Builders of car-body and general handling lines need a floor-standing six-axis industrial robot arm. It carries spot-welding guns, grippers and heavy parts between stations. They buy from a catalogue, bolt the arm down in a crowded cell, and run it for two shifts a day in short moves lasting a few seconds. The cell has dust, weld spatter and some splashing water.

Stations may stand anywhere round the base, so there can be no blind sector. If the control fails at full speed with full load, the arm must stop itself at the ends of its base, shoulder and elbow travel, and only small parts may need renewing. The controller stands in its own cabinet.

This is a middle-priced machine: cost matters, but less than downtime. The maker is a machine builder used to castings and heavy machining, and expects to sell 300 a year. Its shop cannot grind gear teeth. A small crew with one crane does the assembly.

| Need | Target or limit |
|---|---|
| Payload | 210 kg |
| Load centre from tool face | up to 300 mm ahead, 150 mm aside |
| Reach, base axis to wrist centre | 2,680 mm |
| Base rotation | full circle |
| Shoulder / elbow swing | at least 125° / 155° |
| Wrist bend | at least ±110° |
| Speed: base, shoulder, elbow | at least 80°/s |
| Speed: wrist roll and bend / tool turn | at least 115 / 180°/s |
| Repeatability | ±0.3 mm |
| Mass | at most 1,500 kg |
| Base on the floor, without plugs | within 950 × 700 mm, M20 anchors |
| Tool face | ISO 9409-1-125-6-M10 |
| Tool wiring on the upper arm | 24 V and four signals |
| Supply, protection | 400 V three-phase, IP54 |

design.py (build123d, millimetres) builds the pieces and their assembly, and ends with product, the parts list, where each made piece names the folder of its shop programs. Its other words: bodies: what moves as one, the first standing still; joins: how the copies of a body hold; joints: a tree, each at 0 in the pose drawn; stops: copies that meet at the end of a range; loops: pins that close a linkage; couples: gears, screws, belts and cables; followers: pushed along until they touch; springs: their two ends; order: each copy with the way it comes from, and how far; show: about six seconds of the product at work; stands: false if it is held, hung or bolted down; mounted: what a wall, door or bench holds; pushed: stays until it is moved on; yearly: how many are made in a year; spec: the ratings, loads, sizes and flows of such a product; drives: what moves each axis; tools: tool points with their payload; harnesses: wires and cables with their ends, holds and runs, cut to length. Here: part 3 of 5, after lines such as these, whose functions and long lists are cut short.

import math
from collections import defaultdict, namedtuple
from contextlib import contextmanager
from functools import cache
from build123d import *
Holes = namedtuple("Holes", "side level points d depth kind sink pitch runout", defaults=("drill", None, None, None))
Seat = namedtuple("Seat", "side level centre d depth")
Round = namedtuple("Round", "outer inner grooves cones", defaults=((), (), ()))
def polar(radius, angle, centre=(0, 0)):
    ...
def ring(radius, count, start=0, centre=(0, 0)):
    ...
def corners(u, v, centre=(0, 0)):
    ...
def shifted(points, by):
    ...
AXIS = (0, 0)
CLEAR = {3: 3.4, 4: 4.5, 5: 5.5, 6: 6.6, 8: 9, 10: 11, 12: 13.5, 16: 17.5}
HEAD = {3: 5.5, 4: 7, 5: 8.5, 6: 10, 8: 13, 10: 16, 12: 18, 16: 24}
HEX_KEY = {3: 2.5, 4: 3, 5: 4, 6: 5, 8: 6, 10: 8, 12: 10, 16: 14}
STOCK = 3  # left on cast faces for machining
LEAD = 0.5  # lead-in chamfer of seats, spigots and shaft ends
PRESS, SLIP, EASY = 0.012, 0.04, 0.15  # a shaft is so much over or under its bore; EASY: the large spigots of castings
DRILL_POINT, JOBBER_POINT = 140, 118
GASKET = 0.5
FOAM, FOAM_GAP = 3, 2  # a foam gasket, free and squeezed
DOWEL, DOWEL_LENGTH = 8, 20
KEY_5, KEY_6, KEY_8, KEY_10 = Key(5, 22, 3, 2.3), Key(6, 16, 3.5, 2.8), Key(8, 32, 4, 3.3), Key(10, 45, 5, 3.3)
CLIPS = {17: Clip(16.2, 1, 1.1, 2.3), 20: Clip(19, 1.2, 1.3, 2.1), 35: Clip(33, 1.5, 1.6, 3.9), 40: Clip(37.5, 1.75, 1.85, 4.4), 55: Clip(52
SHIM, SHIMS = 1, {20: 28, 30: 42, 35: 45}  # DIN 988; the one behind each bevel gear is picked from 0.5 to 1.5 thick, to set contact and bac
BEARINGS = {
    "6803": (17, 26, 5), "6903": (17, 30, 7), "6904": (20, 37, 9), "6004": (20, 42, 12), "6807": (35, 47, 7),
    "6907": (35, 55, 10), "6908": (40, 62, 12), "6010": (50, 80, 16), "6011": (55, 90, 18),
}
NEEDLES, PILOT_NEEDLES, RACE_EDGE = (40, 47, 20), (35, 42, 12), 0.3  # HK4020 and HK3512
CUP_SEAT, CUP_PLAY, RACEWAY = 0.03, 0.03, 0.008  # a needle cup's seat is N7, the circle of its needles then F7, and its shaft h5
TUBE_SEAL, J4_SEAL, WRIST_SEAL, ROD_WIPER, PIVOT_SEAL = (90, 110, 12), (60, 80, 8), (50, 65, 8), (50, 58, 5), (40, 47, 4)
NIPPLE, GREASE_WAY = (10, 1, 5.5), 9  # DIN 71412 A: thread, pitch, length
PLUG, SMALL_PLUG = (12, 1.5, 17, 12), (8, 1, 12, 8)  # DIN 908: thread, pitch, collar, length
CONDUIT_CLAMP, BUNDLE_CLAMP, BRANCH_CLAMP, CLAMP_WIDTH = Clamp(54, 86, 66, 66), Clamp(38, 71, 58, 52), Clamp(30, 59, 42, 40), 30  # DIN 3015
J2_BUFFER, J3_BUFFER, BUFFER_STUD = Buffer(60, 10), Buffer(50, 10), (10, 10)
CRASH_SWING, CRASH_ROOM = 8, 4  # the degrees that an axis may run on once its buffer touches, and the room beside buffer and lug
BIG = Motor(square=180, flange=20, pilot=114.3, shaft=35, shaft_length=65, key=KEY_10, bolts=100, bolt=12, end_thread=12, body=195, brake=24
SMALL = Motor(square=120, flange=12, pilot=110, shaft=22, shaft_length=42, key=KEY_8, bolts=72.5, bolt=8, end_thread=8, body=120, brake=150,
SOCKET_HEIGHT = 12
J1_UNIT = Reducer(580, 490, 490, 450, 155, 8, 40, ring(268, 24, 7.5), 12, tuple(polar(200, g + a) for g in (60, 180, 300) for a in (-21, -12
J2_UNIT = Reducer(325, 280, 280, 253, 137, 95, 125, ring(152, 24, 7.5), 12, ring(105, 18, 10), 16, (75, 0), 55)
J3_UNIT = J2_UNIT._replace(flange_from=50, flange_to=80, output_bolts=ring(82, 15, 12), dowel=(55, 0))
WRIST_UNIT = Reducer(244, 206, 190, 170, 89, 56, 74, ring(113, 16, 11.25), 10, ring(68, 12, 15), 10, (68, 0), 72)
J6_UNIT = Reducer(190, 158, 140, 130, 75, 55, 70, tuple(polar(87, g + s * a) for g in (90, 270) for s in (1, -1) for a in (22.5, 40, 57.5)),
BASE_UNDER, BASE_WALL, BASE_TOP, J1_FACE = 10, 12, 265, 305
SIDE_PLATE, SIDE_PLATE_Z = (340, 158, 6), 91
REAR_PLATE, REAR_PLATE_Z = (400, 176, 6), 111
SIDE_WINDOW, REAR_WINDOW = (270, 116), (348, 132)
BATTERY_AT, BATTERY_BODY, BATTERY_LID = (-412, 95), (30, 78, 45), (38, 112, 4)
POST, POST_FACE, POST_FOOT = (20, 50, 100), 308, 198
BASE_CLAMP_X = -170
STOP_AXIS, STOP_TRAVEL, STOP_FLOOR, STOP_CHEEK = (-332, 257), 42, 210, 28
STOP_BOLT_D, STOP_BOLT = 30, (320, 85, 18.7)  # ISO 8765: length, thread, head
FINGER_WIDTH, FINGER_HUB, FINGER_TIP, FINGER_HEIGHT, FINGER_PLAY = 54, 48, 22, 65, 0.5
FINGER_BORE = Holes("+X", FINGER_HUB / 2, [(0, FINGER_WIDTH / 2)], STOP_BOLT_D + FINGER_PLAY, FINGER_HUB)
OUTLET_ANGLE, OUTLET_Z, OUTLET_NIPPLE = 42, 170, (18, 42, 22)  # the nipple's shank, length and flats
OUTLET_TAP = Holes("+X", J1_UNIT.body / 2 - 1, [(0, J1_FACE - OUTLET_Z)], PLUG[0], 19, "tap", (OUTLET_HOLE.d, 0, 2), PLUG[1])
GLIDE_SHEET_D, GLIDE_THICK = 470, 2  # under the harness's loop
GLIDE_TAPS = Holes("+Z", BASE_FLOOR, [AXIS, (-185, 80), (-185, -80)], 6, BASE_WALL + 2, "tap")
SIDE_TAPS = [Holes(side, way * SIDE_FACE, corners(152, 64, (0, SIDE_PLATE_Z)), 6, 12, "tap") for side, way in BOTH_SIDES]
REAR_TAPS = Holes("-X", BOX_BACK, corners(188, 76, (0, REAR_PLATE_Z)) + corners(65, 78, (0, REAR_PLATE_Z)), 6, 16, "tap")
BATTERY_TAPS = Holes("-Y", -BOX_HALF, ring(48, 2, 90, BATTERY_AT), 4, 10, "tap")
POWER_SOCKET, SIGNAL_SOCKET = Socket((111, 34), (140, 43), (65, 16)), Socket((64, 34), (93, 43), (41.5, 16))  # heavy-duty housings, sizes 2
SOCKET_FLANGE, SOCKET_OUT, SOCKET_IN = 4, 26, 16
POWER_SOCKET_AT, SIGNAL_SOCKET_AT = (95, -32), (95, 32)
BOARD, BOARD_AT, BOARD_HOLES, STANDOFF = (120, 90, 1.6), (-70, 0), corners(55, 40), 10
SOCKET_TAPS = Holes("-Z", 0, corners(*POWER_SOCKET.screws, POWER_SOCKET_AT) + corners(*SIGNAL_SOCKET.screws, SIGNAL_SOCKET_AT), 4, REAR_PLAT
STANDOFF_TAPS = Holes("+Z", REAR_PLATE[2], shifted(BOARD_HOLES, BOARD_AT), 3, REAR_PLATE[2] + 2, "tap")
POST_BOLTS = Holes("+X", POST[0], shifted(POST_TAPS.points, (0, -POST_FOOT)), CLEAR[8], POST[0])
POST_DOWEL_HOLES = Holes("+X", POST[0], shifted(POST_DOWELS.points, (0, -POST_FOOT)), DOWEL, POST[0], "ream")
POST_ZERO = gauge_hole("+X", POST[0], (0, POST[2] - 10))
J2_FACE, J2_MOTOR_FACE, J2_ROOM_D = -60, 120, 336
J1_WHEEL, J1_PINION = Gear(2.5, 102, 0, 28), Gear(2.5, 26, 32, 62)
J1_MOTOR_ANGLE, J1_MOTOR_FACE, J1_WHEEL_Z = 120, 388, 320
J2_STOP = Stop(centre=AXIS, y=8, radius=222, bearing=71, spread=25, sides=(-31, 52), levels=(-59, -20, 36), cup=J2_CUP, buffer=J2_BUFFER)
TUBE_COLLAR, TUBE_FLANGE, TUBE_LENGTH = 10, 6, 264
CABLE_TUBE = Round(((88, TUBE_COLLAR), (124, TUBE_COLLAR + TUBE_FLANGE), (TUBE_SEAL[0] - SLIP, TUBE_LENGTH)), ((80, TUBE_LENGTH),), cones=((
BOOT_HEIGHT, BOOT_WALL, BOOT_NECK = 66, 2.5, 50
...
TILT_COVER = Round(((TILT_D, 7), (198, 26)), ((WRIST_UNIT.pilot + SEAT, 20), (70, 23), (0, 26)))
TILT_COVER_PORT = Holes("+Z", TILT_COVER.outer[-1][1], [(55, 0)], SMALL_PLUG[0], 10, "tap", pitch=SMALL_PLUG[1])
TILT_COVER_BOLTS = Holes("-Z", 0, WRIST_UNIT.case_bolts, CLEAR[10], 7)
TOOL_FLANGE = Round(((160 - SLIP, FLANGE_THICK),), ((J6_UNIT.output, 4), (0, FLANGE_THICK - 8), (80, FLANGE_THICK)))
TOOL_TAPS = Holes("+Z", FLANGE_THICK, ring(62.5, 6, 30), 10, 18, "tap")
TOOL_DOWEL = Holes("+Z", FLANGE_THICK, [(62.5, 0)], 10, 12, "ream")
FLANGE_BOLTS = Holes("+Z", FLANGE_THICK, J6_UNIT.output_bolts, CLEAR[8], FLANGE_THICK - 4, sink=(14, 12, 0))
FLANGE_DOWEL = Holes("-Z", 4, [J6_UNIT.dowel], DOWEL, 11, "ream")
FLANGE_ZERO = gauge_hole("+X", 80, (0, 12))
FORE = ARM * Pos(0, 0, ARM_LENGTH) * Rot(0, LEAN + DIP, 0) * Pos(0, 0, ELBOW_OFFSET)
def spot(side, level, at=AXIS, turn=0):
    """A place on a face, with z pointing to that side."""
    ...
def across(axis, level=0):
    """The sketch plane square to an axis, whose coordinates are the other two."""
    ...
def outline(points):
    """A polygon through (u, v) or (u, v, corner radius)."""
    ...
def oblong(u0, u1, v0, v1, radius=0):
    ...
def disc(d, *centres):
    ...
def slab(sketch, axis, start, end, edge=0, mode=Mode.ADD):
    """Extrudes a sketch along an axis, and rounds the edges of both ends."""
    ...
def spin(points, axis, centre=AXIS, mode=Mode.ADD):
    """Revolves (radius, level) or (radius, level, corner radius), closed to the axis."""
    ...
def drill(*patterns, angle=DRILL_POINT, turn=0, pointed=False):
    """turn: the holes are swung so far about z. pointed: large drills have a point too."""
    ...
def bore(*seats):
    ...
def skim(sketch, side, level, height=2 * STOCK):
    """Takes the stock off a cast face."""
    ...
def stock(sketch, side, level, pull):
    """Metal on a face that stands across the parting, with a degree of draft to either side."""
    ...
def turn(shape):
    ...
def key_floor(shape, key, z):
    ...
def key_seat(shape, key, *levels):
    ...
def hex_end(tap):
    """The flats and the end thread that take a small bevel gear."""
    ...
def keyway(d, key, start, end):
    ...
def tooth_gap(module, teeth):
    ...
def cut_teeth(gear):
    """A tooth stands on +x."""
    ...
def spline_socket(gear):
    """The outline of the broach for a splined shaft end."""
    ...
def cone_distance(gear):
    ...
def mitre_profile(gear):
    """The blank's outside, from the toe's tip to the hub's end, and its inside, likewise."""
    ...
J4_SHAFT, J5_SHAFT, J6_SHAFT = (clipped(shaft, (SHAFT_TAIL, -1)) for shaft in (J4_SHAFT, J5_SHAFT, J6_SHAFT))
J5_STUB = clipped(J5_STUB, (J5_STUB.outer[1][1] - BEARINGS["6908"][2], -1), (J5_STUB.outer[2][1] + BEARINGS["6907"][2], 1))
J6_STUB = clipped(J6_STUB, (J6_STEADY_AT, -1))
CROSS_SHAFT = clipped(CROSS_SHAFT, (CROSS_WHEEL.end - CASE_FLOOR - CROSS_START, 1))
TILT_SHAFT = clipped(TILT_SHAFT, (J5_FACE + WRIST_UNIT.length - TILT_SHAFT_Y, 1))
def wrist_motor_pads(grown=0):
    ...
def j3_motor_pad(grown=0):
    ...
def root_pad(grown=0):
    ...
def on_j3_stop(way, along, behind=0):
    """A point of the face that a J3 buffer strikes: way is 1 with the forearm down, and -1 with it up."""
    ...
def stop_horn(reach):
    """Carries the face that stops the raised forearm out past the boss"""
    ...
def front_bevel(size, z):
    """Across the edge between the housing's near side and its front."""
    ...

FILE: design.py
@cache
def elbow_casting():
    wall, back, track, track_floor = HOUSING_WALL, HOUSING_BACK + 2, J3_STOP.radius + 45, J3_STOP.levels[-1] + CRASH_ROOM
    with BuildPart() as cable_room:
        slab(outline([(HOUSING_NEAR + wall, -337, 48), (HOUSING_FAR - wall, -331, 102), (HOUSING_FAR - wall, -126, 12), (HOUSING_NEAR + wall, -126, 12)]), "X", 158, HOUSING_SKIN - wall, 6)
        slab(disc(J3_BOSS_D + 2, ELBOW_AXIS), "Y", HOUSING_NEAR, J3_BOSS_FACE - 5, mode=Mode.SUBTRACT)
        slab(disc(2 * (track + wall), ELBOW_AXIS), "Y", HOUSING_NEAR, track_floor + wall, mode=Mode.SUBTRACT)
        extrude(front_bevel(48, -120), -240, mode=Mode.SUBTRACT)
    with BuildPart() as track_room:
        slab(outline([on_j3_stop(1, 100), on_j3_stop(1, 400), polar(600, 260, ELBOW_AXIS), on_j3_stop(-1, 400), on_j3_stop(-1, 100)]), "Y", HOUSING_NEAR - 10, track_floor, LUG_BLEND)
        slab(disc(2 * track, ELBOW_AXIS) - disc(J3_ROOM_D - 2, ELBOW_AXIS), "Y", HOUSING_NEAR - 10, 0, mode=Mode.INTERSECT)
    with BuildPart() as housing:
        slab(outline(HOUSING_SECTION), "X", back, HOUSING_SKIN, 12)
        loft([front_bevel(8, -30), front_bevel(30, -130), front_bevel(30, -360)], ruled=True, mode=Mode.SUBTRACT)
        spin([(J3_BOSS_D / 2, HOUSING_NEAR, 4), (J3_BOSS_D / 2, J3_BOSS_FACE, 14)], "Y", ELBOW_AXIS)
        slab(j3_motor_pad(), "Y", J3_BOSS_FACE - STOCK, J3_MOTOR_FACE + STOCK)
        slab(outline([(20, -376), (200, -338), (200, -60), (20, -24)]), "Y", -45, -15, 5)
        loft([across("Y", y) * stop_horn(reach) for y, reach in ((HOUSING_NEAR + 1, J3_STOP.radius + 14), (track_floor + 12, track - 5), (HORN_FAR, J3_STOP.radius + 14))], ruled=True)
        slab(outline(HOUSING_WEB), "Y", HOUSING_NEAR, HOUSING_NEAR + 16, 4)
        slab(outline(SIDE_PAD), "Y", HOUSING_PORTS[1].level, HOUSING_NEAR + 8, 3)
        slab(wrist_motor_pads(), "X", HOUSING_BACK - STOCK, back + 12)
        slab(root_pad(), "X", GEAR_ROOM_X[1], HOUSING_FRONT + STOCK)
        slab(outline([(*p, 8) for p in corners(20, 48, ELBOW_CLAMP_AT)]), "Y", HOUSING_FAR - 5, ELBOW_CLAMP_TAPS.level)
        for x in (185, 250):  # bosses that the user may drill
            spin([(15, 160), (13, 175, 3)], "Z", (x, -50))
        # gear room, cable room and the room of the J3 reducer
        slab(outline(GEAR_ROOM), "X", *GEAR_ROOM_X, 5, Mode.SUBTRACT)
        slab(disc(18, *WRIST_MOTOR_TAPS.points), "X", GEAR_ROOM_X[0] - 1, GEAR_ROOM_X[0] + 3)
        slab(disc(THRUST_FACE.d - 2), "X", GEAR_ROOM_X[0] - 1, THRUST_FACE.level)
        slab(disc(58, *PILOT_POCKETS.points), "X", PILOT_FACE, GEAR_ROOM_X[1] + 1)
        slab(disc(ROOT_D - 8), "X", HOUSING_FRONT - ROOT_BORE.depth, GEAR_ROOM_X[1] + 1)
        slab(disc(ROOT_BORE.d - 2 * STOCK), "X", GEAR_ROOM_X[1] - 10, HOUSING_FRONT + STOCK, mode=Mode.SUBTRACT)
        slab(disc(SMALL.pilot - 2 * STOCK, *MOTOR_AT.values()), "X", HOUSING_BACK - STOCK, GEAR_ROOM_X[0] + 10, mode=Mode.SUBTRACT)
        add(cable_room.part, mode=Mode.SUBTRACT)
        add(track_room.part, mode=Mode.SUBTRACT)
        slab(panel(SERVICE_WINDOW, 10, SERVICE_AT), "X", HOUSING_SKIN - 2 * wall, HOUSING_SKIN, mode=Mode.SUBTRACT)
        pilot, floor = J3_UNIT.body / 2, J3_FACE + J3_UNIT.length + 2
        spin([(J3_ROOM_D / 2, HOUSING_NEAR - 10), (J3_ROOM_D / 2, J3_CASE_SEAT - STOCK), (pilot - STOCK, J3_CASE_SEAT - STOCK), (pilot - STOCK, J3_CASE_SEAT + 16), (pilot + 3, J3_CASE_SEAT + 22), (pilot + 3, J3_CASE_SEAT + 35), (pilot + 22, J3_CASE_SEAT + 38, 6), (pilot + 22, floor, 6), (BIG.pilot / 2 - STOCK, floor), (BIG.pilot / 2 - STOCK, J3_MOTOR_FACE + STOCK)], "Y", ELBOW_AXIS, Mode.SUBTRACT)
    return housing.part


@cache
def make_elbow_housing():
    with BuildPart() as housing:
        add(elbow_casting())
        skim(root_pad(1), "+X", HOUSING_FRONT)
        skim(wrist_motor_pads(1), "-X", HOUSING_BACK)
        skim(j3_motor_pad(1), "+Y", J3_MOTOR_FACE)
        skim(disc(J3_UNIT.flange + 4, ELBOW_AXIS), "-Y", J3_CASE_SEAT)
        skim(disc(THRUST_FACE.d), "+X", THRUST_FACE.level - STOCK)
        bore(ROOT_BORE, *MOTOR_SEATS, *PILOT_SEATS.values(), J3_BORE, J3_MOTOR_SEAT)
        drill(ROOT_TAPS, ROOT_DOWEL, WRIST_MOTOR_TAPS, J3_CASE_TAPS, J3_MOTOR_TAPS, SERVICE_TAPS, *HOUSING_PORTS, J3_PORTS, GLAND_TAP, ELBOW_CLAMP_TAPS, PILOT_POCKETS, HOUSING_ZERO)
        drill(DRAIN_WAY, angle=JOBBER_POINT)
    return housing.part


def crest_section(half, top):
    with BuildSketch() as section:
        with Locations((0, top / 2)):
            Ellipse(half, top / 2)
    return section.sketch


@cache
def forearm_skin():
    tube, spigot, root = TUBE_D / 2, ROOT_BORE.d / 2 + STOCK, HOUSING_FRONT
    with BuildPart() as skin:
        spin([(62, FOREARM_NOSE), (63, root - ROOT_SPIGOT - 5, 4), (spigot, root - ROOT_SPIGOT), (spigot, root), (ROOT_D / 2, root), (ROOT_D / 2, ROOT_FRONT, 5), (103, ROOT_FRONT + 3, 6),
              (tube, 415, 330), (tube, 845, 40), (COLLAR_D / 2, 918, 25), (COLLAR_D / 2, COLLAR_FACE)], "X")
        loft([across("X", x) * crest_section(*size) for x, size in CREST.items()], ruled=True)
        stock(disc(124), "-X", FOREARM_NOSE, "Y")
        stock(disc(ROOT_D) + crest_section(*CREST[root]), "-X", root, "Y")
        stock(disc(COLLAR_D), "+X", COLLAR_FACE, "Y")
        for x in FOREARM_PADS:
            extrude(across("Y") * oblong(x - 16, x + 16, 45, FOREARM_PAD_TOP + STOCK, 3), 34, both=True, taper=2)
    return skin.part


@cache
def forearm_room():
    with BuildPart() as room:
        mouth, tube, hole, web = WRIST_UNIT.pilot / 2 - STOCK, TUBE_D / 2 - TUBE_WALL, J4_SEAL_SEAT.d / 2 - STOCK, J4_SEAL_SEAT.level
        spin([(41, FOREARM_NOSE - 10), (41, 300), (76, 318, 12), (tube, 415, 200), (tube, 845, 20), (tube + 10, web - 12, 4), (hole, web - 12), (hole, web), (tube + 14, web, 6),
              (mouth, 900, 10), (mouth + 8, 912, 6), (mouth + 8, 922, 4), (mouth, 928), (mouth, COLLAR_FACE + 10)], "X")
    return room.part


@cache
def make_forearm():
    with BuildPart() as forearm:
        add(forearm_skin())
        add(forearm_room(), mode=Mode.SUBTRACT)
        skim(disc(COLLAR_D + 2), "+X", COLLAR_FACE)
        skim(disc(ROOT_D), "-X", FOREARM_NOSE)
        skim(disc(320) - disc(ROOT_BORE.d - EASY), "-X", HOUSING_FRONT, 15)
        for x in FOREARM_PADS:
            skim(oblong(x - 20, x + 20, -40, 40), "+Z", FOREARM_PAD_TOP)
        bore(ROOT_SEAT, COLLAR_SEAT, J4_SEAL_SEAT)
        drill(RETAINER_TAPS, ROOT_BOLTS, FOREARM_DOWEL, COLLAR_TAPS, PAD_TAPS, *COLLAR_PORTS, FOREARM_ZERO)
    return forearm.part


@cache
def wrist_skin():
    neck = NECK_D / 2
    with BuildPart() as skin:
        spin([(WRIST_FLANGE_D / 2, WRIST_PILOT.level), (WRIST_FLANGE_D / 2, WRIST_BACK + 24, 5), (neck, WRIST_BACK + 30, 16), (neck, -108, 40), (THROAT_D / 2, -78, 40), (THROAT_D / 2, 0)], "X")
        spin([(0, J5_FLANGE_BACK - 8), (J5_FLANGE_D / 2, J5_FLANGE_BACK, 4), (J5_FLANGE_D / 2, J5_FACE + J5_SPIGOT)], "Y")
        fillet([edge for edge in skin.edges(Select.NEW) if edge.center().X < -1], THROAT_BLEND)
        Sphere(BALL_R)
        skim(disc(90), "-Y", SLEEVE_SEAT.level, 10)
        spin([(45, SLEEVE_SEAT.level), (45, 0)], "Y")
        for port in WRIST_PORTS:
            spin([(12, 0.85 * port.level), (9, port.level)], "Z", port.points[0])
        for way in (1, -1):  # four ribs from the flange to the neck
            loft([across("Z", way * z) * oblong(WRIST_BACK + 10, x, -half, half, 4) for z, x, half in NECK_RIB])
            loft([across("Y", way * y) * outline([(WRIST_BACK + 10, -half), (x - 2, -half, 3), (x, 0), (x - 2, half, 3), (WRIST_BACK + 10, half)]) for y, x, half in NECK_RIB])
        spin([(24, -45), (21, NECK_TAPS.level)], "Y", NECK_PAD)
        stock(disc(WRIST_FLANGE_D), "-X", WRIST_PILOT.level, "Z")
        stock(disc(J5_FLANGE_D), "+Y", J5_FACE + J5_SPIGOT, "Z")
        stock(disc(90), "-Y", SLEEVE_SEAT.level, "Z")
        stock(disc(42, NECK_PAD), "-Y", NECK_TAPS.level, "Z")
    return skin.part


@cache
def wrist_room():
    with BuildPart() as room:
        seat = CARTRIDGE_SEATS[1].d / 2 - STOCK
        spin([(seat, WRIST_BACK - 15), (seat, WRIST_BACK + 48), (45, WRIST_BACK + 60, 8), (45, -125, 20), (THROAT_BORE / 2, -95, 20), (THROAT_BORE / 2, 0)], "X")
        Sphere(BALL_ROOM_R)
        slab(disc(J5_MOUTH_D), "Y", 0, J5_FACE + 15)
        slab(disc(2 * BALL_R), "Y", -BALL_R, SLEEVE_SEAT.level + 12.5, mode=Mode.SUBTRACT)
        slab(disc(NOSE_D - 2 * STOCK), "Y", -BALL_R - 10, 0)
        slab(disc(NECK_BOSS_D, *NECK_TAPS.points), "Y", NECK_TAPS.level, NECK_TAPS.level + NECK_BOSS, mode=Mode.SUBTRACT)
    return room.part


@cache
def make_wrist_body():
    with BuildPart() as body:
        add(wrist_skin())
        add(wrist_room(), mode=Mode.SUBTRACT)
        skim(disc(WRIST_FLANGE_D + 2), "-X", WRIST_PILOT.level)
        skim(disc(J5_FLANGE_D + 2), "+Y", J5_FACE + J5_SPIGOT)
        skim(disc(J5_FLANGE_D + 2) - disc(J5_SPIGOT_D - SLIP), "+Y", J5_FACE)
        skim(disc(92), "-Y", SLEEVE_SEAT.level)
        skim(disc(50, NECK_PAD), "-Y", NECK_TAPS.level)
        bore(WRIST_PILOT, *CARTRIDGE_SEATS, SLEEVE_SEAT)
        drill(SLEEVE_TAPS, J4_OUTPUT_TAPS, J5_OUTPUT_TAPS, *WRIST_DOWELS, CARTRIDGE_TAPS, NECK_TAPS, *WRIST_PORTS, *WRIST_ZEROS)
    return body.part


@cache
def tilt_casting():
    front, nose = TILT_FRONT + STOCK, J6_UNIT.flange / 2 + 1
    with BuildPart() as swept:  # what the wrist body's neck needs at the ends of J5's swing
        spin([(THROAT_D / 2 + 2, 0), (THROAT_D / 2 + 2, 76), (NECK_D / 2 + 2.5, 105), (NECK_D / 2 + 2.5, 250)], "X")
    with BuildPart() as housing:
        slab(disc(TILT_D), "Y", TILT_NEAR, TILT_FAR + STOCK)
        slab(outline([polar(TILT_D / 2 - 1, 76), (front, nose - 6), (front, 6 - nose), polar(TILT_D / 2 - 1, -76)]), "Y", TILT_NEAR, TILT_CHEEK)
        spin([(38, LAYSHAFT[0] + 2), (nose, 118, 6), (nose, front)], "X")
        slab(disc(70, LAYSHAFT), "Y", CASE_INNER - 5, 25)
        slab(outline([(CASE_SPLIT + 2, -42, 10), (100, -62, 20), (front, -62), (front, 62), (100, 62, 20), (CASE_SPLIT + 2, 42, 10)]), "Y", CASE_FOOT - STOCK, CASE_INNER)
        skim(disc(400), "-Y", CASE_FOOT - STOCK, 20)
        add([Rot(0, way * (180 - J5_SWING), 0) * swept.part for way in (1, -1)], mode=Mode.SUBTRACT)
        spin([(48, CASE_INNER), (BALL_R + 2, -22), (BALL_R + 2, 24), (J5_FLANGE_D / 2 + 3, 30), (J5_FLANGE_D / 2 + 3, 57), (WRIST_UNIT.body / 2 - STOCK, 57), (WRIST_UNIT.body / 2 - STOCK, TILT_FAR + STOCK)], "Y", mode=Mode.SUBTRACT)
        # room of the last bevel pair
        spin([(NOSE_D / 2 - STOCK, CASE_FOOT - STOCK), (NOSE_D / 2 - STOCK, CASE_FOOT + 18), (28.5, CASE_FOOT + 22), (28.5, -16), (20, -6)], "Y", LAYSHAFT, Mode.SUBTRACT)
        spin([(18, LAYSHAFT[0]), (29, LAYSHAFT[0] + 10), (29, front)], "X", mode=Mode.SUBTRACT)
    return housing.part


@cache
def make_tilt_housing():
    with BuildPart() as housing:
        add(tilt_casting())
        skim(disc(TILT_D + 2), "+Y", TILT_FAR)
        skim(disc(300), "+X", TILT_FRONT)
        skim(disc(400), "-Y", CASE_FOOT)
        bore(TILT_BORE, J6_SEAT, NOSE_SEAT)
        drill(J5_CASE_TAPS, J6_CASE_TAPS, CASE_TAPS, TILT_DOWEL, TILT_PORTS, *TILT_ZEROS)
        drill(TILT_WAYS, angle=JOBBER_POINT)
    return housing.part


def cover_outline(grown=0):
    with BuildSketch() as oval:
        with Locations((COVER_SPAN / 2, 0)):
            SlotCenterToCenter(COVER_SPAN, 2 * (COVER_R + grown))
    return oval.sketch


@cache
def gear_case_casting():
    parting = across("Y", CASE_PARTING)
    with BuildPart() as case:
        loft([parting * cover_outline(1), across("Y", CASE_RIM - STOCK) * cover_outline()])
        loft([across("Y", y) * (disc(CASE_DISC_D - 2 * less) & oblong(-100, CASE_SPLIT - less, -100, 100)) for y, less in ((CASE_PARTING, 0), (CASE_INNER, 1.5))])
        for x in CASE_RIBS:
            loft([across("Y", y) * disc(12 - 2 * less, (x, math.sqrt(CASE_DISC_D**2 / 4 - x**2))) for y, less in ((CASE_PARTING, 0), (CASE_INNER, 1.5))])
        loft([across("Y", y) * oblong(40, TILT_FRONT - 4 * less, less - 52, 52 - less, 14) for y, less in ((CASE_PARTING, 0), (CASE_FOOT + STOCK, 1))])
        spin([(NOSE_D / 2 + STOCK, CASE_FOOT), (NOSE_D / 2 + 2, CASE_FOOT + 18), (25, CASE_FOOT + 22), (24, STOCK - SMALL_BACK)], "Y", LAYSHAFT)
        for r, centre in [(room.d / 2 - STOCK, room.centre) for room in CASE_ROOMS] + [(18, (55, 0))]:
            spin([(r, CASE_RIM - STOCK), (r - 1, CASE_FLOOR - STOCK)], "Y", centre, Mode.SUBTRACT)
        spin([(24, CASE_FLOOR - STOCK), (23, CASE_PARTING), (24.5, CASE_INNER)], "Y", mode=Mode.SUBTRACT)
    return case.part


@cache
def make_gear_case():
    with BuildPart() as case:
        add(gear_case_casting())
        skim(cover_outline(2), "-Y", CASE_RIM)
        skim(oblong(CASE_SPLIT + 1, TILT_FRONT, -55, 55) - disc(NOSE_D - SLIP, LAYSHAFT), "+Y", CASE_FOOT, 30)
        skim(disc(NOSE_D, LAYSHAFT), "+Y", -SMALL_BACK)
        for room in CASE_ROOMS:
            skim(disc(room.d, room.centre), "-Y", CASE_FLOOR, room.depth)
        bore(*CASE_SEATS, *LAY_SEATS)
        drill(LAY_WAY, CASE_BOLTS, CASE_DOWEL, COVER_TAPS, FIXTURE_TAPS)
    return case.part


# ================================================================ turned pieces
def turned(shape, *patterns):
    with BuildPart() as piece:
        turn(shape)
        if patterns:
            drill(*patterns)
    return piece.part


def keyed_shaft(shape, key, *levels):
    with BuildPart() as shaft:
        turn(shape)
        key_seat(shape, key, *levels)
    return shaft.part


def greased_pin(shape, nipple, *ways):
    with BuildPart() as pin:
        turn(shape)
        drill(PIN_BOLTS, nipple)
        for passage in ways:
            drill(passage, angle=JOBBER_POINT)
    return pin.part


def make_cable_tube():
    return turned(CABLE_TUBE, CABLE_TUBE_BOLTS)


def make_trunnion_pin():
    return greased_pin(TRUNNION_PIN, PIN_NIPPLE, TRUNNION_WAY)


def make_eye_pin():
    return greased_pin(EYE_PIN, EYE_NIPPLE, *EYE_WAYS)


def make_rod_bush():
    return turned(ROD_BUSH)


def make_balancer_rod():
    return turned(ROD)


def make_balancer_back_plate():
    return turned(BACK_PLATE, BACK_PLATE_BOLTS, JACK_TAP)


def make_spring_plate():
    return turned(PISTON, PISTON_VENTS)


def make_shoulder_crush_cup():
    return turned(CRUSH_CUPS[J2_STOP], CRUSH_TAPS[J2_STOP])


def make_elbow_crush_cup():
    return turned(CRUSH_CUPS[J3_STOP], CRUSH_TAPS[J3_STOP])


def make_eye_spacer():
    return turned(EYE_SPACER)


def make_bearing_cartridge():
    return turned(CARTRIDGE, CARTRIDGE_BOLTS)


def make_trunnion_sleeve():
    return turned(SLEEVE, SLEEVE_BOLTS)


def make_tilt_cover():
    return turned(TILT_COVER, TILT_COVER_BOLTS, TILT_COVER_PORT)


def make_tool_flange():
    return turned(TOOL_FLANGE, FLANGE_BOLTS, TOOL_TAPS, TOOL_DOWEL, FLANGE_DOWEL, FLANGE_ZERO)


def make_j4_shaft():
    return keyed_shaft(J4_SHAFT, KEY_6, WHEEL_KEY_AT[4], J4_KEY_AT)


def make_cross_shaft():
    with BuildPart() as shaft:
        add(keyed_shaft(CROSS_SHAFT, KEY_6, CROSS_KEY))
        hex_end(CROSS_TAP)
    return shaft.part


def make_tilt_shaft():
    with BuildPart() as shaft:
        add(keyed_shaft(TILT_SHAFT, KEY_6, *TILT_KEYS))
        drill(TILT_TAP)
    return shaft.part


def socket_shaft(shape, key, key_at, socket):
    with BuildPart() as shaft:
        turn(shape)
        key_seat(shape, key, key_at)
        slab(outline(spline_socket(socket)), "Z", socket.start, socket.end, mode=Mode.SUBTRACT)
    return shaft.part


def make_j5_stub_shaft():
    return socket_shaft(J5_STUB, KEY_6, J5_STUB_KEY, J5_SOCKET)


def make_j6_shaft():
    d, start, width = J6_RELIEF
    with BuildPart() as shaft:
        add(socket_shaft(J6_SHAFT, KEY_5, WHEEL_KEY_AT[6], J6_SOCKET))
        skim(disc(d), "+Z", start, width)
    return shaft.part


def make_j5_shaft():
    with BuildPart() as shaft:
        add(keyed_shaft(J5_SHAFT, KEY_6, WHEEL_KEY_AT[5]))
        cut_teeth(J5_SPLINE)
    return shaft.part


def make_j6_stub_shaft():
    with BuildPart() as shaft:
        turn(J6_STUB)
        hex_end(J6_STUB_TAP)
        cut_teeth(J6_SPLINE)
    return shaft.part


# ================================================================ gears
# At full speed the wrist's spur pairs run at up to 20 m/s and its mitres at 8.5, in bursts of a few seconds and in a bath of semi-fluid NLGI 00 grease.
# After hardening, the spur gears' flanks want grinding to ISO 1328 grade 6, and the mitres lapping in pairs. The shop has no machine for either, so it
# smooths the flanks in its tumbler and a gear maker finishes them
def spur_gear(blank, gear, key):
    with BuildPart() as wheel:
        turn(blank)
        keyway(blank.inner[0][0], key, 0, blank.outer[-1][1])
        cut_teeth(gear)
    return wheel.part


def make_j1_gear():
    with BuildPart() as wheel:
        turn(J1_WHEEL_BLANK)
        drill(J1_WHEEL_BOLTS)
        cut_teeth(J1_WHEEL)
    return wheel.part

def make_j1_pinion():
    return spur_gear(J1_PINION_BLANK, J1_PINION, BIG.key)


def make_j4_gear():
    return spur_gear(WHEEL_BLANKS[4], WRIST_TRAINS[4][0], KEY_6)


def make_j5_gear():
    return spur_gear(WHEEL_BLANKS[5], WRIST_TRAINS[5][0], KEY_6)


def make_j6_gear():
    return spur_gear(WHEEL_BLANKS[6], WRIST_TRAINS[6][0], KEY_5)


def make_j4_pinion():
    return spur_gear(PINION_BLANKS[4], WRIST_TRAINS[4][1], SMALL.key)


def make_j5_pinion():
    return spur_gear(PINION_BLANKS[5], WRIST_TRAINS[5][1], SMALL.key)


def make_j6_pinion():
    return spur_gear(PINION_BLANKS[6], WRIST_TRAINS[6][1], SMALL.key)


def make_cross_gear():
    return spur_gear(SPUR_BLANKS[CROSS_WHEEL], CROSS_WHEEL, KEY_6)


def make_lay_gear():
    return spur_gear(SPUR_BLANKS[LAY_WHEEL], LAY_WHEEL, KEY_6)


def mitre_gear(gear):
    """Its cones meet at the origin."""
    outside, inside = mitre_profile(gear)
    heel = cone_distance(gear)
    toe = heel - MITRE_FACE
    gap = tooth_gap(gear.module, gear.teeth * math.sqrt(2))
    with BuildPart() as cutter:
        loft([Plane((0, 0, along * math.sqrt(2)), (1, 0, -1), (1, 0, 1)) * scale(gap, along / heel, about=(0, 0, 0), mode=Mode.PRIVATE) for along in (toe - 2, heel + 1)], ruled=True)
    with BuildPart() as wheel:
        revolve(Plane.XZ * outline(outside + inside[:0:-1]), Axis.Z)
        if gear == SMALL_MITRE:
            slab(hexagon(HEX_FLATS), "Z", 0, gear.end, mode=Mode.SUBTRACT)
        else:
            keyway(MITRE_HUBS[gear][0], KEY_6, 0, gear.end)
        with PolarLocations(0, gear.teeth, 180 / gear.teeth):
            add(cutter.part, mode=Mode.SUBTRACT)
    return wheel.part


def make_small_bevel_gear():
    return mitre_gear(SMALL_MITRE)


def make_large_bevel_gear():
    return mitre_gear(LARGE_MITRE)


def make_j5_bevel_pinion():
    return mitre_gear(NOSE_MITRE)


# ================================================================ plates and blocks
def flat_piece(sketch, thickness, *openings):
    with BuildPart() as plate:
        with BuildSketch():
            add(sketch)
            for opening in openings:
                add(opening, mode=Mode.SUBTRACT)
        extrude(amount=thickness)
    return plate.part


def panel(size, radius, centre=AXIS):
    return outline([(*p, radius) for p in corners(size[0] / 2, size[1] / 2, centre)])


def socket_window(socket, centre=AXIS):
    return panel((socket.body[0] + 1, socket.body[1] + 1), 2, centre)


def make_side_plate():
    return flat_piece(panel(SIDE_PLATE, 6), SIDE_PLATE[2], disc(CLEAR[6], *shifted(SIDE_TAPS[0].points, (0, -SIDE_PLATE_Z))))


def connector_plate_blank():
    screws = disc(CLEAR[6], *shifted(REAR_TAPS.points, (0, -REAR_PLATE_Z)))
    return flat_piece(panel(REAR_PLATE, 8), REAR_PLATE[2], screws, socket_window(POWER_SOCKET, POWER_SOCKET_AT), socket_window(SIGNAL_SOCKET, SIGNAL_SOCKET_AT))


def make_connector_plate():
    with BuildPart() as plate:
        add(connector_plate_blank())
        drill(SOCKET_TAPS, STANDOFF_TAPS)
    return plate.part


def service_plate_blank():
    return flat_piece(panel(SERVICE_PLATE, 8), SERVICE_PLATE[2], disc(CLEAR[8], *SERVICE_SCREWS), socket_window(SIGNAL_SOCKET))


def make_service_plate():
    with BuildPart() as plate:
        add(service_plate_blank())
        drill(SERVICE_SOCKET_TAPS)
    return plate.part


def clamp_plate_blank():
    return flat_piece(panel(CLAMP_PLATE, 4), CLAMP_PLATE[2])


def make_clamp_plate():
    with BuildPart() as plate:
        add(clamp_plate_blank())
        drill(CLAMP_PLATE_TAPS)
    return plate.part


def make_shoulder_disc():
    return flat_piece(disc(SHOULDER_DISC_D), DISC_THICK, disc(CLEAR[5], *SHOULDER_DISC_SCREWS))


def make_elbow_disc():
    conduit_way = oblong(-ELBOW_DISC_D, ELBOW_DISC_D, -ELBOW_DISC_D, -ELBOW_DISC_FLAT)
    return flat_piece(disc(ELBOW_DISC_D), DISC_THICK, disc(CLEAR[5], *ELBOW_DISC_SCREWS), conduit_way)


def make_bearing_retainer():
    return flat_piece(disc(RETAINER[1]), RETAINER[2], disc(RETAINER[0]), disc(CLEAR[5], *RETAINER_TAPS.points))


def motor_gasket(motor):
    return flat_piece(panel((motor.square, motor.square), motor.square / 10), GASKET, disc(motor.pilot + 1), disc(CLEAR[motor.bolt], *ring(motor.bolts, 4, 45)))


def make_main_motor_gasket():
    return motor_gasket(BIG)


def make_wrist_motor_gasket():
    return motor_gasket(SMALL)


def make_cover_gasket():
    return flat_piece(cover_outline(), GASKET, disc(CLEAR[5], *COVER_SCREWS), *[disc(room.d, room.centre) for room in CASE_ROOMS])


def make_side_gasket():
    return flat_piece(panel(SIDE_PLATE, 6), FOAM, panel(SIDE_WINDOW, 20), disc(CLEAR[6], *shifted(SIDE_TAPS[0].points, (0, -SIDE_PLATE_Z))))


def make_connector_gasket():
    return flat_piece(panel(REAR_PLATE, 8), FOAM, panel(REAR_WINDOW, 15), disc(CLEAR[6], *shifted(REAR_TAPS.points, (0, -REAR_PLATE_Z))))


def make_service_gasket():
    return flat_piece(panel(SERVICE_PLATE, 8), FOAM, panel(SERVICE_WINDOW, 10), disc(CLEAR[8], *SERVICE_SCREWS))


def make_glide_sheet():
    """The harness's loop slides on it as J1 turns."""
    return flat_piece(disc(GLIDE_SHEET_D), GLIDE_THICK, oblong(-GLIDE_SHEET_D, BASE_CLAMP_X + 24, -46, 46, 10), disc(CLEAR[6], *GLIDE_TAPS.points))


def make_wrist_cover():
    with BuildPart() as cover:
        extrude(cover_outline(), COVER_THICK)
        fillet(cover.edges().group_by(Axis.Z)[-1], 3)
        slab(disc(COVER_BOSS_D, COVER_BOSS_AT), "Z", COVER_THICK, COVER_THICK + COVER_BOSS)
        drill(COVER_BOLTS, COVER_PORTS)
    return cover.part


def make_zero_post():
    with BuildPart() as post:
        Box(*POST, align=(Align.MIN, Align.CENTER, Align.MIN))
        drill(POST_BOLTS, POST_DOWEL_HOLES, POST_ZERO, angle=JOBBER_POINT)
    return post.part


def finger_outline():
    """Seen along the radius from J1, about the bolt."""
    side = [(FINGER_HUB / 2, STOP_FLOOR + FINGER_PLAY - STOP_AXIS[1], 2), (FINGER_HUB / 2, 22, 4), (FINGER_TIP / 2, 40, 12), (FINGER_TIP / 2, FINGER_HEIGHT, 2)]
    return outline(side + [(-u, v, radius) for u, v, radius in side[::-1]])


def make_stop_finger():
    with BuildPart() as finger:
        extrude(finger_outline(), FINGER_WIDTH)
        drill(FINGER_BORE)
    return finger.part


def eye_outline():
    with BuildSketch() as eye:
        Circle(EYE_R)
        Rectangle(EYE_LENGTH, EYE_SHANK, align=(Align.MAX, Align.CENTER))
        fillet(eye.vertices().filter_by_position(Axis.X, -EYE_R, 0), 15)
        fillet(eye.vertices().group_by(Axis.X)[0], 2)
    return eye.sketch


def make_rod_eye():
    with BuildPart() as eye:
        extrude(eye_outline(), EYE_WIDTH)
        bore(EYE_BORE)
        drill(EYE_TAP)
        drill(EYE_LOCK)
    return eye.part


def make_encoder_board():
    return flat_piece(panel(BOARD, 0), BOARD[2], disc(3.2, *BOARD_HOLES))


# ================================================================ bought parts
def sleeve(inner, outer, start, end, mode=Mode.ADD):
    revolve(Plane.XZ * oblong(inner / 2, outer / 2, start, end), Axis.Z, mode=mode)


def hexagon(flats):
    return outline(list(ring(flats / math.sqrt(3), 6)))


def fluted(motor, size):
    """A motor's section, with its corners free for the driver."""
    return panel((size, size), 4) & outline(list(ring((motor.bolts - HEAD[motor.bolt] / 2 - 2) * math.sqrt(2), 4)))


def motor_stator(motor):
    """A motor stands on its flange at z = 0, its shaft toward -z."""
    with BuildPart() as stator:
        slab(panel((motor.square, motor.square), motor.square / 10), "Z", 0, motor.flange)
        slab(fluted(motor, motor.square - 6), "Z", motor.flange, motor.body)
        spin([(motor.pilot / 2 - LEAD, -4), ((motor.pilot - SLIP) / 2, LEAD - 4), ((motor.pilot - SLIP) / 2, 0)], "Z")
        slab(disc(CLEAR[motor.bolt], *ring(motor.bolts, 4, 45)), "Z", 0, motor.flange, mode=Mode.SUBTRACT)
        slab(disc(motor.shaft + 6), "Z", -4, motor.body, mode=Mode.SUBTRACT)
        slab(disc(0.55 * motor.square + 2), "Z", motor.flange + 8, motor.body - 12, mode=Mode.SUBTRACT)
    return stator.part


def shaft_end_tap(motor):
    return Holes("-Z", -motor.shaft_length, [AXIS], motor.end_thread, 3 * motor.end_thread, "tap")


def motor_rotor(motor):
    key = motor.key
    with BuildPart() as rotor:
        slab(disc(motor.shaft - SLIP / 2), "Z", -motor.shaft_length, 0)
        slab(disc(motor.shaft + 6 - 2 * SLIP), "Z", -SHAFT_SHOULDER, motor.brake + 15)
        slab(disc(0.55 * motor.square), "Z", motor.flange + 8.1, motor.body - 12.1)
        slab(oblong(0, motor.shaft / 2 + key.in_hub - 0.3, -key.width / 2, key.width / 2), "Z", 2 - motor.shaft_length, 2 + key.length - motor.shaft_length)
        drill(shaft_end_tap(motor))
    return rotor.part


def motor_brake(motor):
    with BuildPart() as brake:
        slab(fluted(motor, motor.square - 12), "Z", motor.body, motor.brake, 2)
        slab(disc(motor.shaft + 8), "Z", motor.body, motor.brake, mode=Mode.SUBTRACT)
    return brake.part


def motor_sockets(motor):
    """Size and place of the power and the encoder socket's mouth."""
    return [(d, spot("+X", motor.cap / 2 + SOCKET_HEIGHT, (0, z))) for d, z in ((motor.power, motor.brake + motor.power / 2 + 5), (12, motor.length - 10))]


def motor_encoder(motor):
    with BuildPart() as cap:
        spin([(motor.cap / 2, motor.brake), (motor.cap / 2, motor.length, 3)], "Z")
        for d, mouth in motor_sockets(motor):
            extrude(mouth * disc(d), -SOCKET_HEIGHT - 4)
        slab(disc(motor.shaft + 8), "Z", motor.brake, motor.brake + 17, mode=Mode.SUBTRACT)
    return cap.part


def reducer_case(unit):
    body, pilot = (unit.body - SLIP) / 2, (unit.pilot - SLIP) / 2
    front = 4 if unit.length < 100 else 7
    with BuildPart() as case:
        spin([(body - LEAD, front + LEAD), (body, front + 2 * LEAD), (body, unit.flange_from), (unit.flange / 2, unit.flange_from), (unit.flange / 2, unit.flange_to), (pilot, unit.flange_to), (pilot, unit.length - LEAD), (pilot - LEAD, unit.length)][2 * (unit is J1_UNIT):], "Z")
        slab(disc(unit.output + 1), "Z", 0, unit.length - 16 * (unit is J1_UNIT), mode=Mode.SUBTRACT)
        slab(disc(unit.output + 12), "Z", 15, unit.length - 25, mode=Mode.SUBTRACT)  # the main bearings' track
        slab(disc(CLEAR[unit.case_bolt], *unit.case_bolts), "Z", unit.flange_from, unit.flange_to, mode=Mode.SUBTRACT)
        if unit is J1_UNIT:
            slab(disc(20, *unit.case_bolts), "Z", unit.flange_from, unit.flange_from + 13, mode=Mode.SUBTRACT)
            bore(Seat("+Z", unit.length, AXIS, TUBE_SEAL[1], TUBE_SEAL[2]), Seat("+Z", unit.length, AXIS, TUBE_SEAL[0] + 4, 20))
            drill(OUTLET_TAP, turn=-OUTLET_ANGLE)
    return case.part


def output_taps(unit):
    return Holes("-Z", 0, unit.output_bolts, unit.output_bolt, 2 * unit.output_bolt, "tap")


def reducer_output(unit):
    face, track = (unit.output - SLIP) / 2, unit.output / 2 + 6 - SLIP
    back = unit.length - 17 * (unit is J1_UNIT)
    with BuildPart() as carrier:
        spin([(face - LEAD, 0), (face, LEAD), (face, 15.05), (track, 15.05), (track, unit.length - 25.05), (face, unit.length - 25.05), (face, back)], "Z")
        slab(disc(unit.input), "Z", 0, back, mode=Mode.SUBTRACT)
        slab(disc(unit.input + 12), "Z", 35, 50, mode=Mode.SUBTRACT)
        if unit is WRIST_UNIT:
            drill(Holes("+Z", back, unit.output_bolts, CLEAR[10], back, sink=(17.5, 14, 0)))
            bore(Seat("-Z", 0, AXIS, J5_SPIGOT_D, J5_SPIGOT + 1))
        else:
            drill(output_taps(unit))
        if unit is J1_UNIT:
            bore(Seat("-Z", 0, AXIS, 360, 6))
        drill(Holes("-Z", 0, [unit.dowel], DOWEL, 11, "ream"))
    return carrier.part


J1_INPUT_TAPS = Holes("-Z", J1_FACE - J1_WHEEL_Z, J1_WHEEL_BOLTS.points, 8, 16, "tap")
J6_APEX = J6_FACE - LAYSHAFT[0]
J6_INPUT_TAP = CROSS_TAP._replace(side="+Z", level=J6_APEX - CROSS_START)


def reducer_input(unit):
    d = unit.input - 2 * SLIP
    with BuildPart() as shaft:
        slab(disc(d + 11), "Z", 35.05, 49.95)
        if unit is J1_UNIT:
            slab(disc(d), "Z", J1_INPUT_TAPS.level, unit.length - 20)
            slab(disc(J1_WHEEL_BLANK.inner[0][0] - SLIP), "Z", J1_INPUT_TAPS.level - 6, 0)
            slab(disc(TUBE_SEAL[0] + 6), "Z", -30, unit.length, mode=Mode.SUBTRACT)
            drill(J1_INPUT_TAPS)
        elif unit is WRIST_UNIT:
            slab(disc(d), "Z", 2, unit.length)
            slab(disc(55), "Z", 0, unit.length, mode=Mode.SUBTRACT)
            keyway(55, KEY_6, 0, unit.length)
        elif unit is J6_UNIT:
            hub, end = J6_APEX - SMALL_BACK, J6_INPUT_TAP.level
            slab(disc(d), "Z", 10, hub)
            slab(disc(MITRE_HUBS[SMALL_MITRE][0] + PRESS), "Z", hub, end - HEX_LENGTH)
            slab(disc(HEX_ROUND), "Z", hub, end)
            hex_end(J6_INPUT_TAP)
        else:
            end = (J2_MOTOR_FACE - J2_FACE if unit is J2_UNIT else J3_MOTOR_FACE - J3_FACE) + GASKET - SHAFT_SHOULDER
            slab(disc(d), "Z", 20, end)
            bore(Seat("+Z", end, AXIS, BIG.shaft, BIG.shaft_length))
            keyway(BIG.shaft, BIG.key, end - BIG.shaft_length, end)
    return shaft.part


def race(inner, outer, width):
    """A bearing ring with broken edges."""
    a, b = inner / 2, outer / 2
    revolve(Plane.XZ * outline([(a, RACE_EDGE), (a + RACE_EDGE, 0), (b - RACE_EDGE, 0), (b, RACE_EDGE), (b, width - RACE_EDGE), (b - RACE_EDGE, width), (a + RACE_EDGE, width), (a, width - RACE_EDGE)]), Axis.Z)


def bearing_track(name):
    inner, outer, width = BEARINGS[name]
    return inner + 0.32 * (outer - inner), 0.3 * width, 0.7 * width


def inner_ring(name):
    (inner, _, width), (land, start, end) = BEARINGS[name], bearing_track(name)
    with BuildPart() as part:
        race(inner, land, width)
        sleeve(land - 1.2, land, start, end, Mode.SUBTRACT)
    return part.part


def outer_ring(name):
    """With its balls and seals."""
    (inner, outer, width), (land, start, end) = BEARINGS[name], bearing_track(name)
    with BuildPart() as part:
        race(outer + inner - land, outer, width)
        sleeve(land + 0.1, outer, 0.3, width - 0.3)
        sleeve(land - 1.1, outer, start + 0.05, end - 0.05)
    return part.part


def needle_bearing(inner, outer, width):
    with BuildPart() as cup:
        race(inner + CUP_PLAY, outer, width)
    return cup.part


def spherical_bearing(inner, outer, width):
    land = (outer - inner) / 4
    with BuildPart() as unit:
        race(inner, outer, width)
        for start in (0, width - 1):
            sleeve(inner + land, outer - land, start, start + 1, Mode.SUBTRACT)
    return unit.part


def lip_seal(inner, outer, width):
    a, b = inner / 2, outer / 2
    with BuildPart() as seal:
        revolve(Plane.XZ * outline([(a + 0.6, 0), (b - RACE_EDGE, 0), (b, RACE_EDGE), (b, width - RACE_EDGE), (b - RACE_EDGE, width), (b - 1.2, width), (b - 1.2, 1.5), (a + 1.8, 1.5), (a + 1.8, 0.8 * width), (a, 0.8 * width), (a, 0.6 * width)]), Axis.Z)
    return seal.part


def circlip(d):
    clip = CLIPS[d]
    with BuildPart() as snap:
        sleeve(clip.groove, clip.groove + 2 * clip.rim, 0, clip.thick)
        slab(oblong(-d, 0, -1.5, 1.5), "Z", 0, clip.thick, mode=Mode.SUBTRACT)
    return snap.part


def parallel_key(key):
    with BuildPart() as feather:
        with BuildSketch():
            SlotOverall(key.length, key.width, rotation=90)
        extrude(amount=key.width)
    return feather.part


def cap_screw(d, length):
    with BuildPart() as screw:
        spin([(d / 2 - 0.6, -length), (d / 2, 0.6 - length), (d / 2, 0), (HEAD[d] / 2, 0), (HEAD[d] / 2, 0.9 * d), (HEAD[d] / 2 - 0.1 * d, d)], "Z")
        slab(hexagon(HEX_KEY[d]), "Z", 0.45 * d, d, mode=Mode.SUBTRACT)
    return screw.part


def button_screw(d, length):
    head = {5: 9.5, 6: 10.5}[d] / 2
    with BuildPart() as screw:
        spin([(d / 2 - 0.6, -length), (d / 2, 0.6 - length), (d / 2, 0), (head, 0), (head, 0.5), (0.75 * head, 0.4 * d, d / 2), (0.42 * head, 0.55 * d)], "Z")
        slab(hexagon(d - 2), "Z", 0.2 * d, d, mode=Mode.SUBTRACT)
    return screw.part


def set_screw(d, length):
    with BuildPart() as screw:
        spin([(d / 2 - 1.25, -length), (d / 2, 1.25 - length), (d / 2, 0)], "Z")
        slab(hexagon(d / 2), "Z", -0.6 * d, 0, mode=Mode.SUBTRACT)
    return screw.part


def cable_gland():
    with BuildPart() as gland:
        spin([(GLAND_TAP.d / 2, -8), (GLAND_TAP.d / 2, 0), (9, 0), (9, GLAND_HEIGHT, 4)], "Z")
        for start, end in ((0, 3.5), (11, 20)):
            slab(hexagon(19), "Z", start, end)
        slab(disc(USER_CABLE_D), "Z", -8, GLAND_HEIGHT, mode=Mode.SUBTRACT)
    return gland.part


def screw_plug(d, pitch, collar, length):
    with BuildPart() as plug:
        spin([(d / 2 - pitch / 2, -length), (d / 2, pitch / 2 - length), (d / 2, 0), (collar / 2, 0), (collar / 2, 3)], "Z")
        slab(hexagon(d / 2), "Z", -2, 3, mode=Mode.SUBTRACT)
    return plug.part


def grease_nipple():
    with BuildPart() as nipple:
        spin([(NIPPLE[0] / 2 - 0.5, -NIPPLE[2]), (NIPPLE[0] / 2, 0.5 - NIPPLE[2]), (NIPPLE[0] / 2, 3), (2.4, 4.5), (2.4, 5.5), (3.25, 7), (2.2, 9.5)], "Z")
        slab(hexagon(11), "Z", 0, 3)
    return nipple.part


def stop_bolt():
    length, _, head = STOP_BOLT
    with BuildPart() as bolt:
        spin([(STOP_BOLT_D / 2 - 1.5, -length), (STOP_BOLT_D / 2, 1.5 - length), (STOP_BOLT_D / 2, 0)], "Z")
        slab(hexagon(NUT_FLATS), "Z", 0, head)
    return bolt.part


OUTLET_MOUTH = Holes("+Z", OUTLET_NIPPLE[1], [AXIS], PLUG[0], 15, "tap", pitch=PLUG[1])


def outlet_nipple():
    shank, length, flats = OUTLET_NIPPLE
    with BuildPart() as nipple:
        spin([(PLUG[0] / 2 - 0.75, -PLUG[3]), (PLUG[0] / 2, 0.75 - PLUG[3]), (PLUG[0] / 2, 0), (shank / 2, 0), (shank / 2, length)], "Z")
        slab(hexagon(flats), "Z", length - 14, length)
        slab(disc(7), "Z", -PLUG[3], length, mode=Mode.SUBTRACT)
        drill(OUTLET_MOUTH)
    return nipple.part


def tube_grommet():
    """A cone from the cable tube's collar up to the harness, which sheds water; the cables turn freely in its neck."""
    wide, narrow = CABLE_TUBE.outer[0][0] / 2, BOOT_NECK / 2
    inside = [(wide, 0), (wide, TUBE_COLLAR + 2), (narrow, BOOT_HEIGHT - 10), (narrow, BOOT_HEIGHT)]
    with BuildPart() as boot:
        revolve(Plane.XZ * outline(inside + [(r + BOOT_WALL, z) for r, z in inside[::-1]]), Axis.Z)
    return boot.part


def washer(inner, outer, thickness):
    return flat_piece(disc(outer), thickness, disc(inner))


def shim_ring(d):
    return washer(d + 0.1, SHIMS[d] - 0.1, SHIM)


def rod_nut():
    return flat_piece(hexagon(NUT_FLATS), NUT_HEIGHT, disc(ROD_THREAD))


def dowel_pin():
    return turned(Round(((DOWEL, DOWEL_LENGTH),)))


def standoff():
    with BuildPart() as post:
        slab(hexagon(5.5), "Z", 0, STANDOFF)
        slab(disc(3), "Z", -6, 0)
        slab(disc(3), "Z", 2, STANDOFF, mode=Mode.SUBTRACT)
    return post.part


def stop_buffer(size):
    thread, length = BUFFER_STUD
    with BuildPart() as buffer:
        spin([(thread / 2, -length), (thread / 2, 0), (size.d / 2, 0), (size.d / 2, size.height, 3)], "Z")
    return buffer.part


def clamp_half(clamp):
    """Its joint face lies at z = 0, and the harness runs along y."""
    with BuildPart() as half:
        slab(panel((clamp.length, CLAMP_WIDTH), 5), "Z", 0, clamp.height / 2)
        slab(disc(clamp.bore), "Y", -CLAMP_WIDTH, CLAMP_WIDTH, mode=Mode.SUBTRACT)
        drill(Holes("+Z", clamp.height / 2, ring(clamp.pitch / 2, 2), 7, clamp.height, sink=(11, 8, 0)))
    return half.part


def panel_socket(size):
    """Its flange lies on z = 0, and the mating side looks to +z."""
    with BuildPart() as socket:
        slab(panel(size.flange, 4), "Z", 0, SOCKET_FLANGE)
        slab(panel(size.body, 3), "Z", -SOCKET_IN, SOCKET_OUT)
        slab(panel((size.body[0] - 6, size.body[1] - 6), 2), "Z", SOCKET_OUT - 12, SOCKET_OUT, mode=Mode.SUBTRACT)
        slab(disc(CLEAR[4], *corners(*size.screws)), "Z", 0, SOCKET_FLANGE, mode=Mode.SUBTRACT)
    return socket.part


def battery_box():
    with BuildPart() as box:
        slab(panel(BATTERY_LID, 5), "Z", 0, BATTERY_LID[2])
        slab(panel(BATTERY_BODY, 4), "Z", -BATTERY_BODY[2], BATTERY_LID[2] + 2)
        slab(disc(CLEAR[4], *shifted(BATTERY_TAPS.points, (-BATTERY_AT[0], -BATTERY_AT[1]))), "Z", 0, BATTERY_LID[2], mode=Mode.SUBTRACT)
    return box.part


# ================================================================ where each copy goes, in the order of assembly
PLACES, BODIES, JOINS, ORDER, BENCH = defaultdict(list), defaultdict(list), [], [], []
FLIP = Rot(180, 0, 0)


def where(frame, *at):
    return [round(v, 3) for v in (frame * Pos(*at or (0, 0, 0))).position]


def way(frame, *along):
    return [round(v, 6) for v in (frame * Pos(*along or (0, 0, 1))).position - frame.position]


def copy(piece, body, place):
    PLACES[piece].append(place)
    BODIES[body].append(f"{piece}-{len(PLACES[piece])}")
    return BODIES[body][-1]


def step(names, frame, *moves, **more):
    """The copies leave their place by these moves of the frame; a number is a move along its z."""
    path = [way(frame, *(move if isinstance(move, tuple) else (0, 0, move))) for move in moves]
    (BENCH[-1] if BENCH else ORDER).append({"put": names, **({"path": path} if path else {}), **more})


def fit(piece, body, place, *moves, press=None):
    name = copy(piece, body, place)
    step([name], place, *moves)
    if press:
        JOINS.append([name, press, "press"])
    return name


@contextmanager
def bench(name, frame, *moves):
    """What is built aside, and then goes in as one."""
    BENCH.append([])
    yield
    steps = BENCH.pop()
    (BENCH[-1] if BENCH else ORDER).append({"group": name, "steps": steps})
    step(["@" + name], frame, *moves)


def screws(piece, body, frame, holes, grip=0, travel=None, then=()):
    """One in each hole: on its counterbore's floor, or grip above its face."""
    rise = grip - (holes.sink[1] if holes.sink else 0)
    places = [frame * spot(holes.side, holes.level, at) * Pos(0, 0, rise) for at in holes.points]
    step([copy(piece, body, place) for place in places], places[0], travel or int(piece.rpartition("x")[2]) + 20, *then)


def flange_screws(piece, holes, grip, travel):
    """The screws at the forearm's two ends come in from the side."""
    for y, z in holes.points:
        place = FORE * spot(holes.side, holes.level + grip, (y, z))
        step([copy(piece, "forearm", place)], FORE, (travel, 0, 0), (0, 2 * y, 2 * z))


def dowel(body, frame, holes, into):
    for at in holes.points:
        fit("Dowel", body, frame * spot(holes.side, holes.level, at) * Pos(0, 0, -DOWEL_LENGTH / 2), 25, press=into)


def bearing(size, place, shaft, housing, *moves):
    """shaft and housing: a body, and the copy on which the ring is pressed."""
    rings = [copy(f"Bearing {size} {part} ring", body, place) for part, (body, _) in (("inner", shaft), ("outer", housing))]
    JOINS.extend([name, seat, "press"] for name, (_, seat) in zip(rings, (shaft, housing)))
    step(rings, place, *moves)


def fit_key(key, body, place, shape, z, *moves):
    name = copy(f"Key {key.width}x{key.length}", body, place * spot("+X", key_floor(shape, key, z), (0, z)))
    step([name], place, (key.width, 0, 0), *moves)


def reducer(name, place, bodies, *moves, turn=0):
    """bodies: those of the case, the output and the input."""
    step([copy(f"{name} reducer {part}", body, place * Rot(0, 0, turn * (part == "input"))) for part, body in zip(("case", "output", "input"), bodies)], place, *moves)


def in_mesh(wheel, pinion, bearing_angle, wheel_turn=0):
    """How far a pinion is turned so that its gap faces the wheel's tooth."""
    return bearing_angle + 180 + (180 + (bearing_angle - wheel_turn) * wheel.teeth) / pinion.teeth


SOCKETS = {}


def servo(axis, motor, body, face, cap_turn, rotor_turn=0, pinion=None, end_screw=None):
    """A motor on its gasket, with the pinion fitted first. face: the seat, with z toward the motor."""
    kind, rotor = "Main motor" if motor is BIG else "Wrist motor", f"J{axis} rotor"
    place = face * Pos(0, 0, GASKET)
    shaft, cap = place * Rot(0, 0, rotor_turn), place * Rot(0, 0, cap_turn)
    fit(f"{kind} gasket", body, face, 20)
    with bench(f"J{axis} motor", place, 130):
        parts = [copy(f"{kind} stator", body, place), copy(f"{kind} rotor", rotor, shaft), copy(f"{kind} brake", body, place), copy(f"{kind} encoder", body, cap)]
        step(parts, place)
        if pinion:
            end = shaft * FLIP * Pos(0, 0, SHAFT_SHOULDER + pinion.outer[-1][1])
            fit(f"J{axis} pinion", rotor, shaft * FLIP * Pos(0, 0, SHAFT_SHOULDER), 70)
            fit(f"Washer M{motor.end_thread}", rotor, end, 20)
            fit(end_screw, rotor, end * Pos(0, 0, WASHERS[motor.end_thread][2]), 100)
    screws("Screw M12x35" if motor is BIG else "Screw M8x25", body, place, Holes("+Z", motor.flange, ring(motor.bolts, 4, 45), motor.bolt, 0))
    SOCKETS[axis] = parts, [cap * mouth for _, mouth in motor_sockets(motor)]
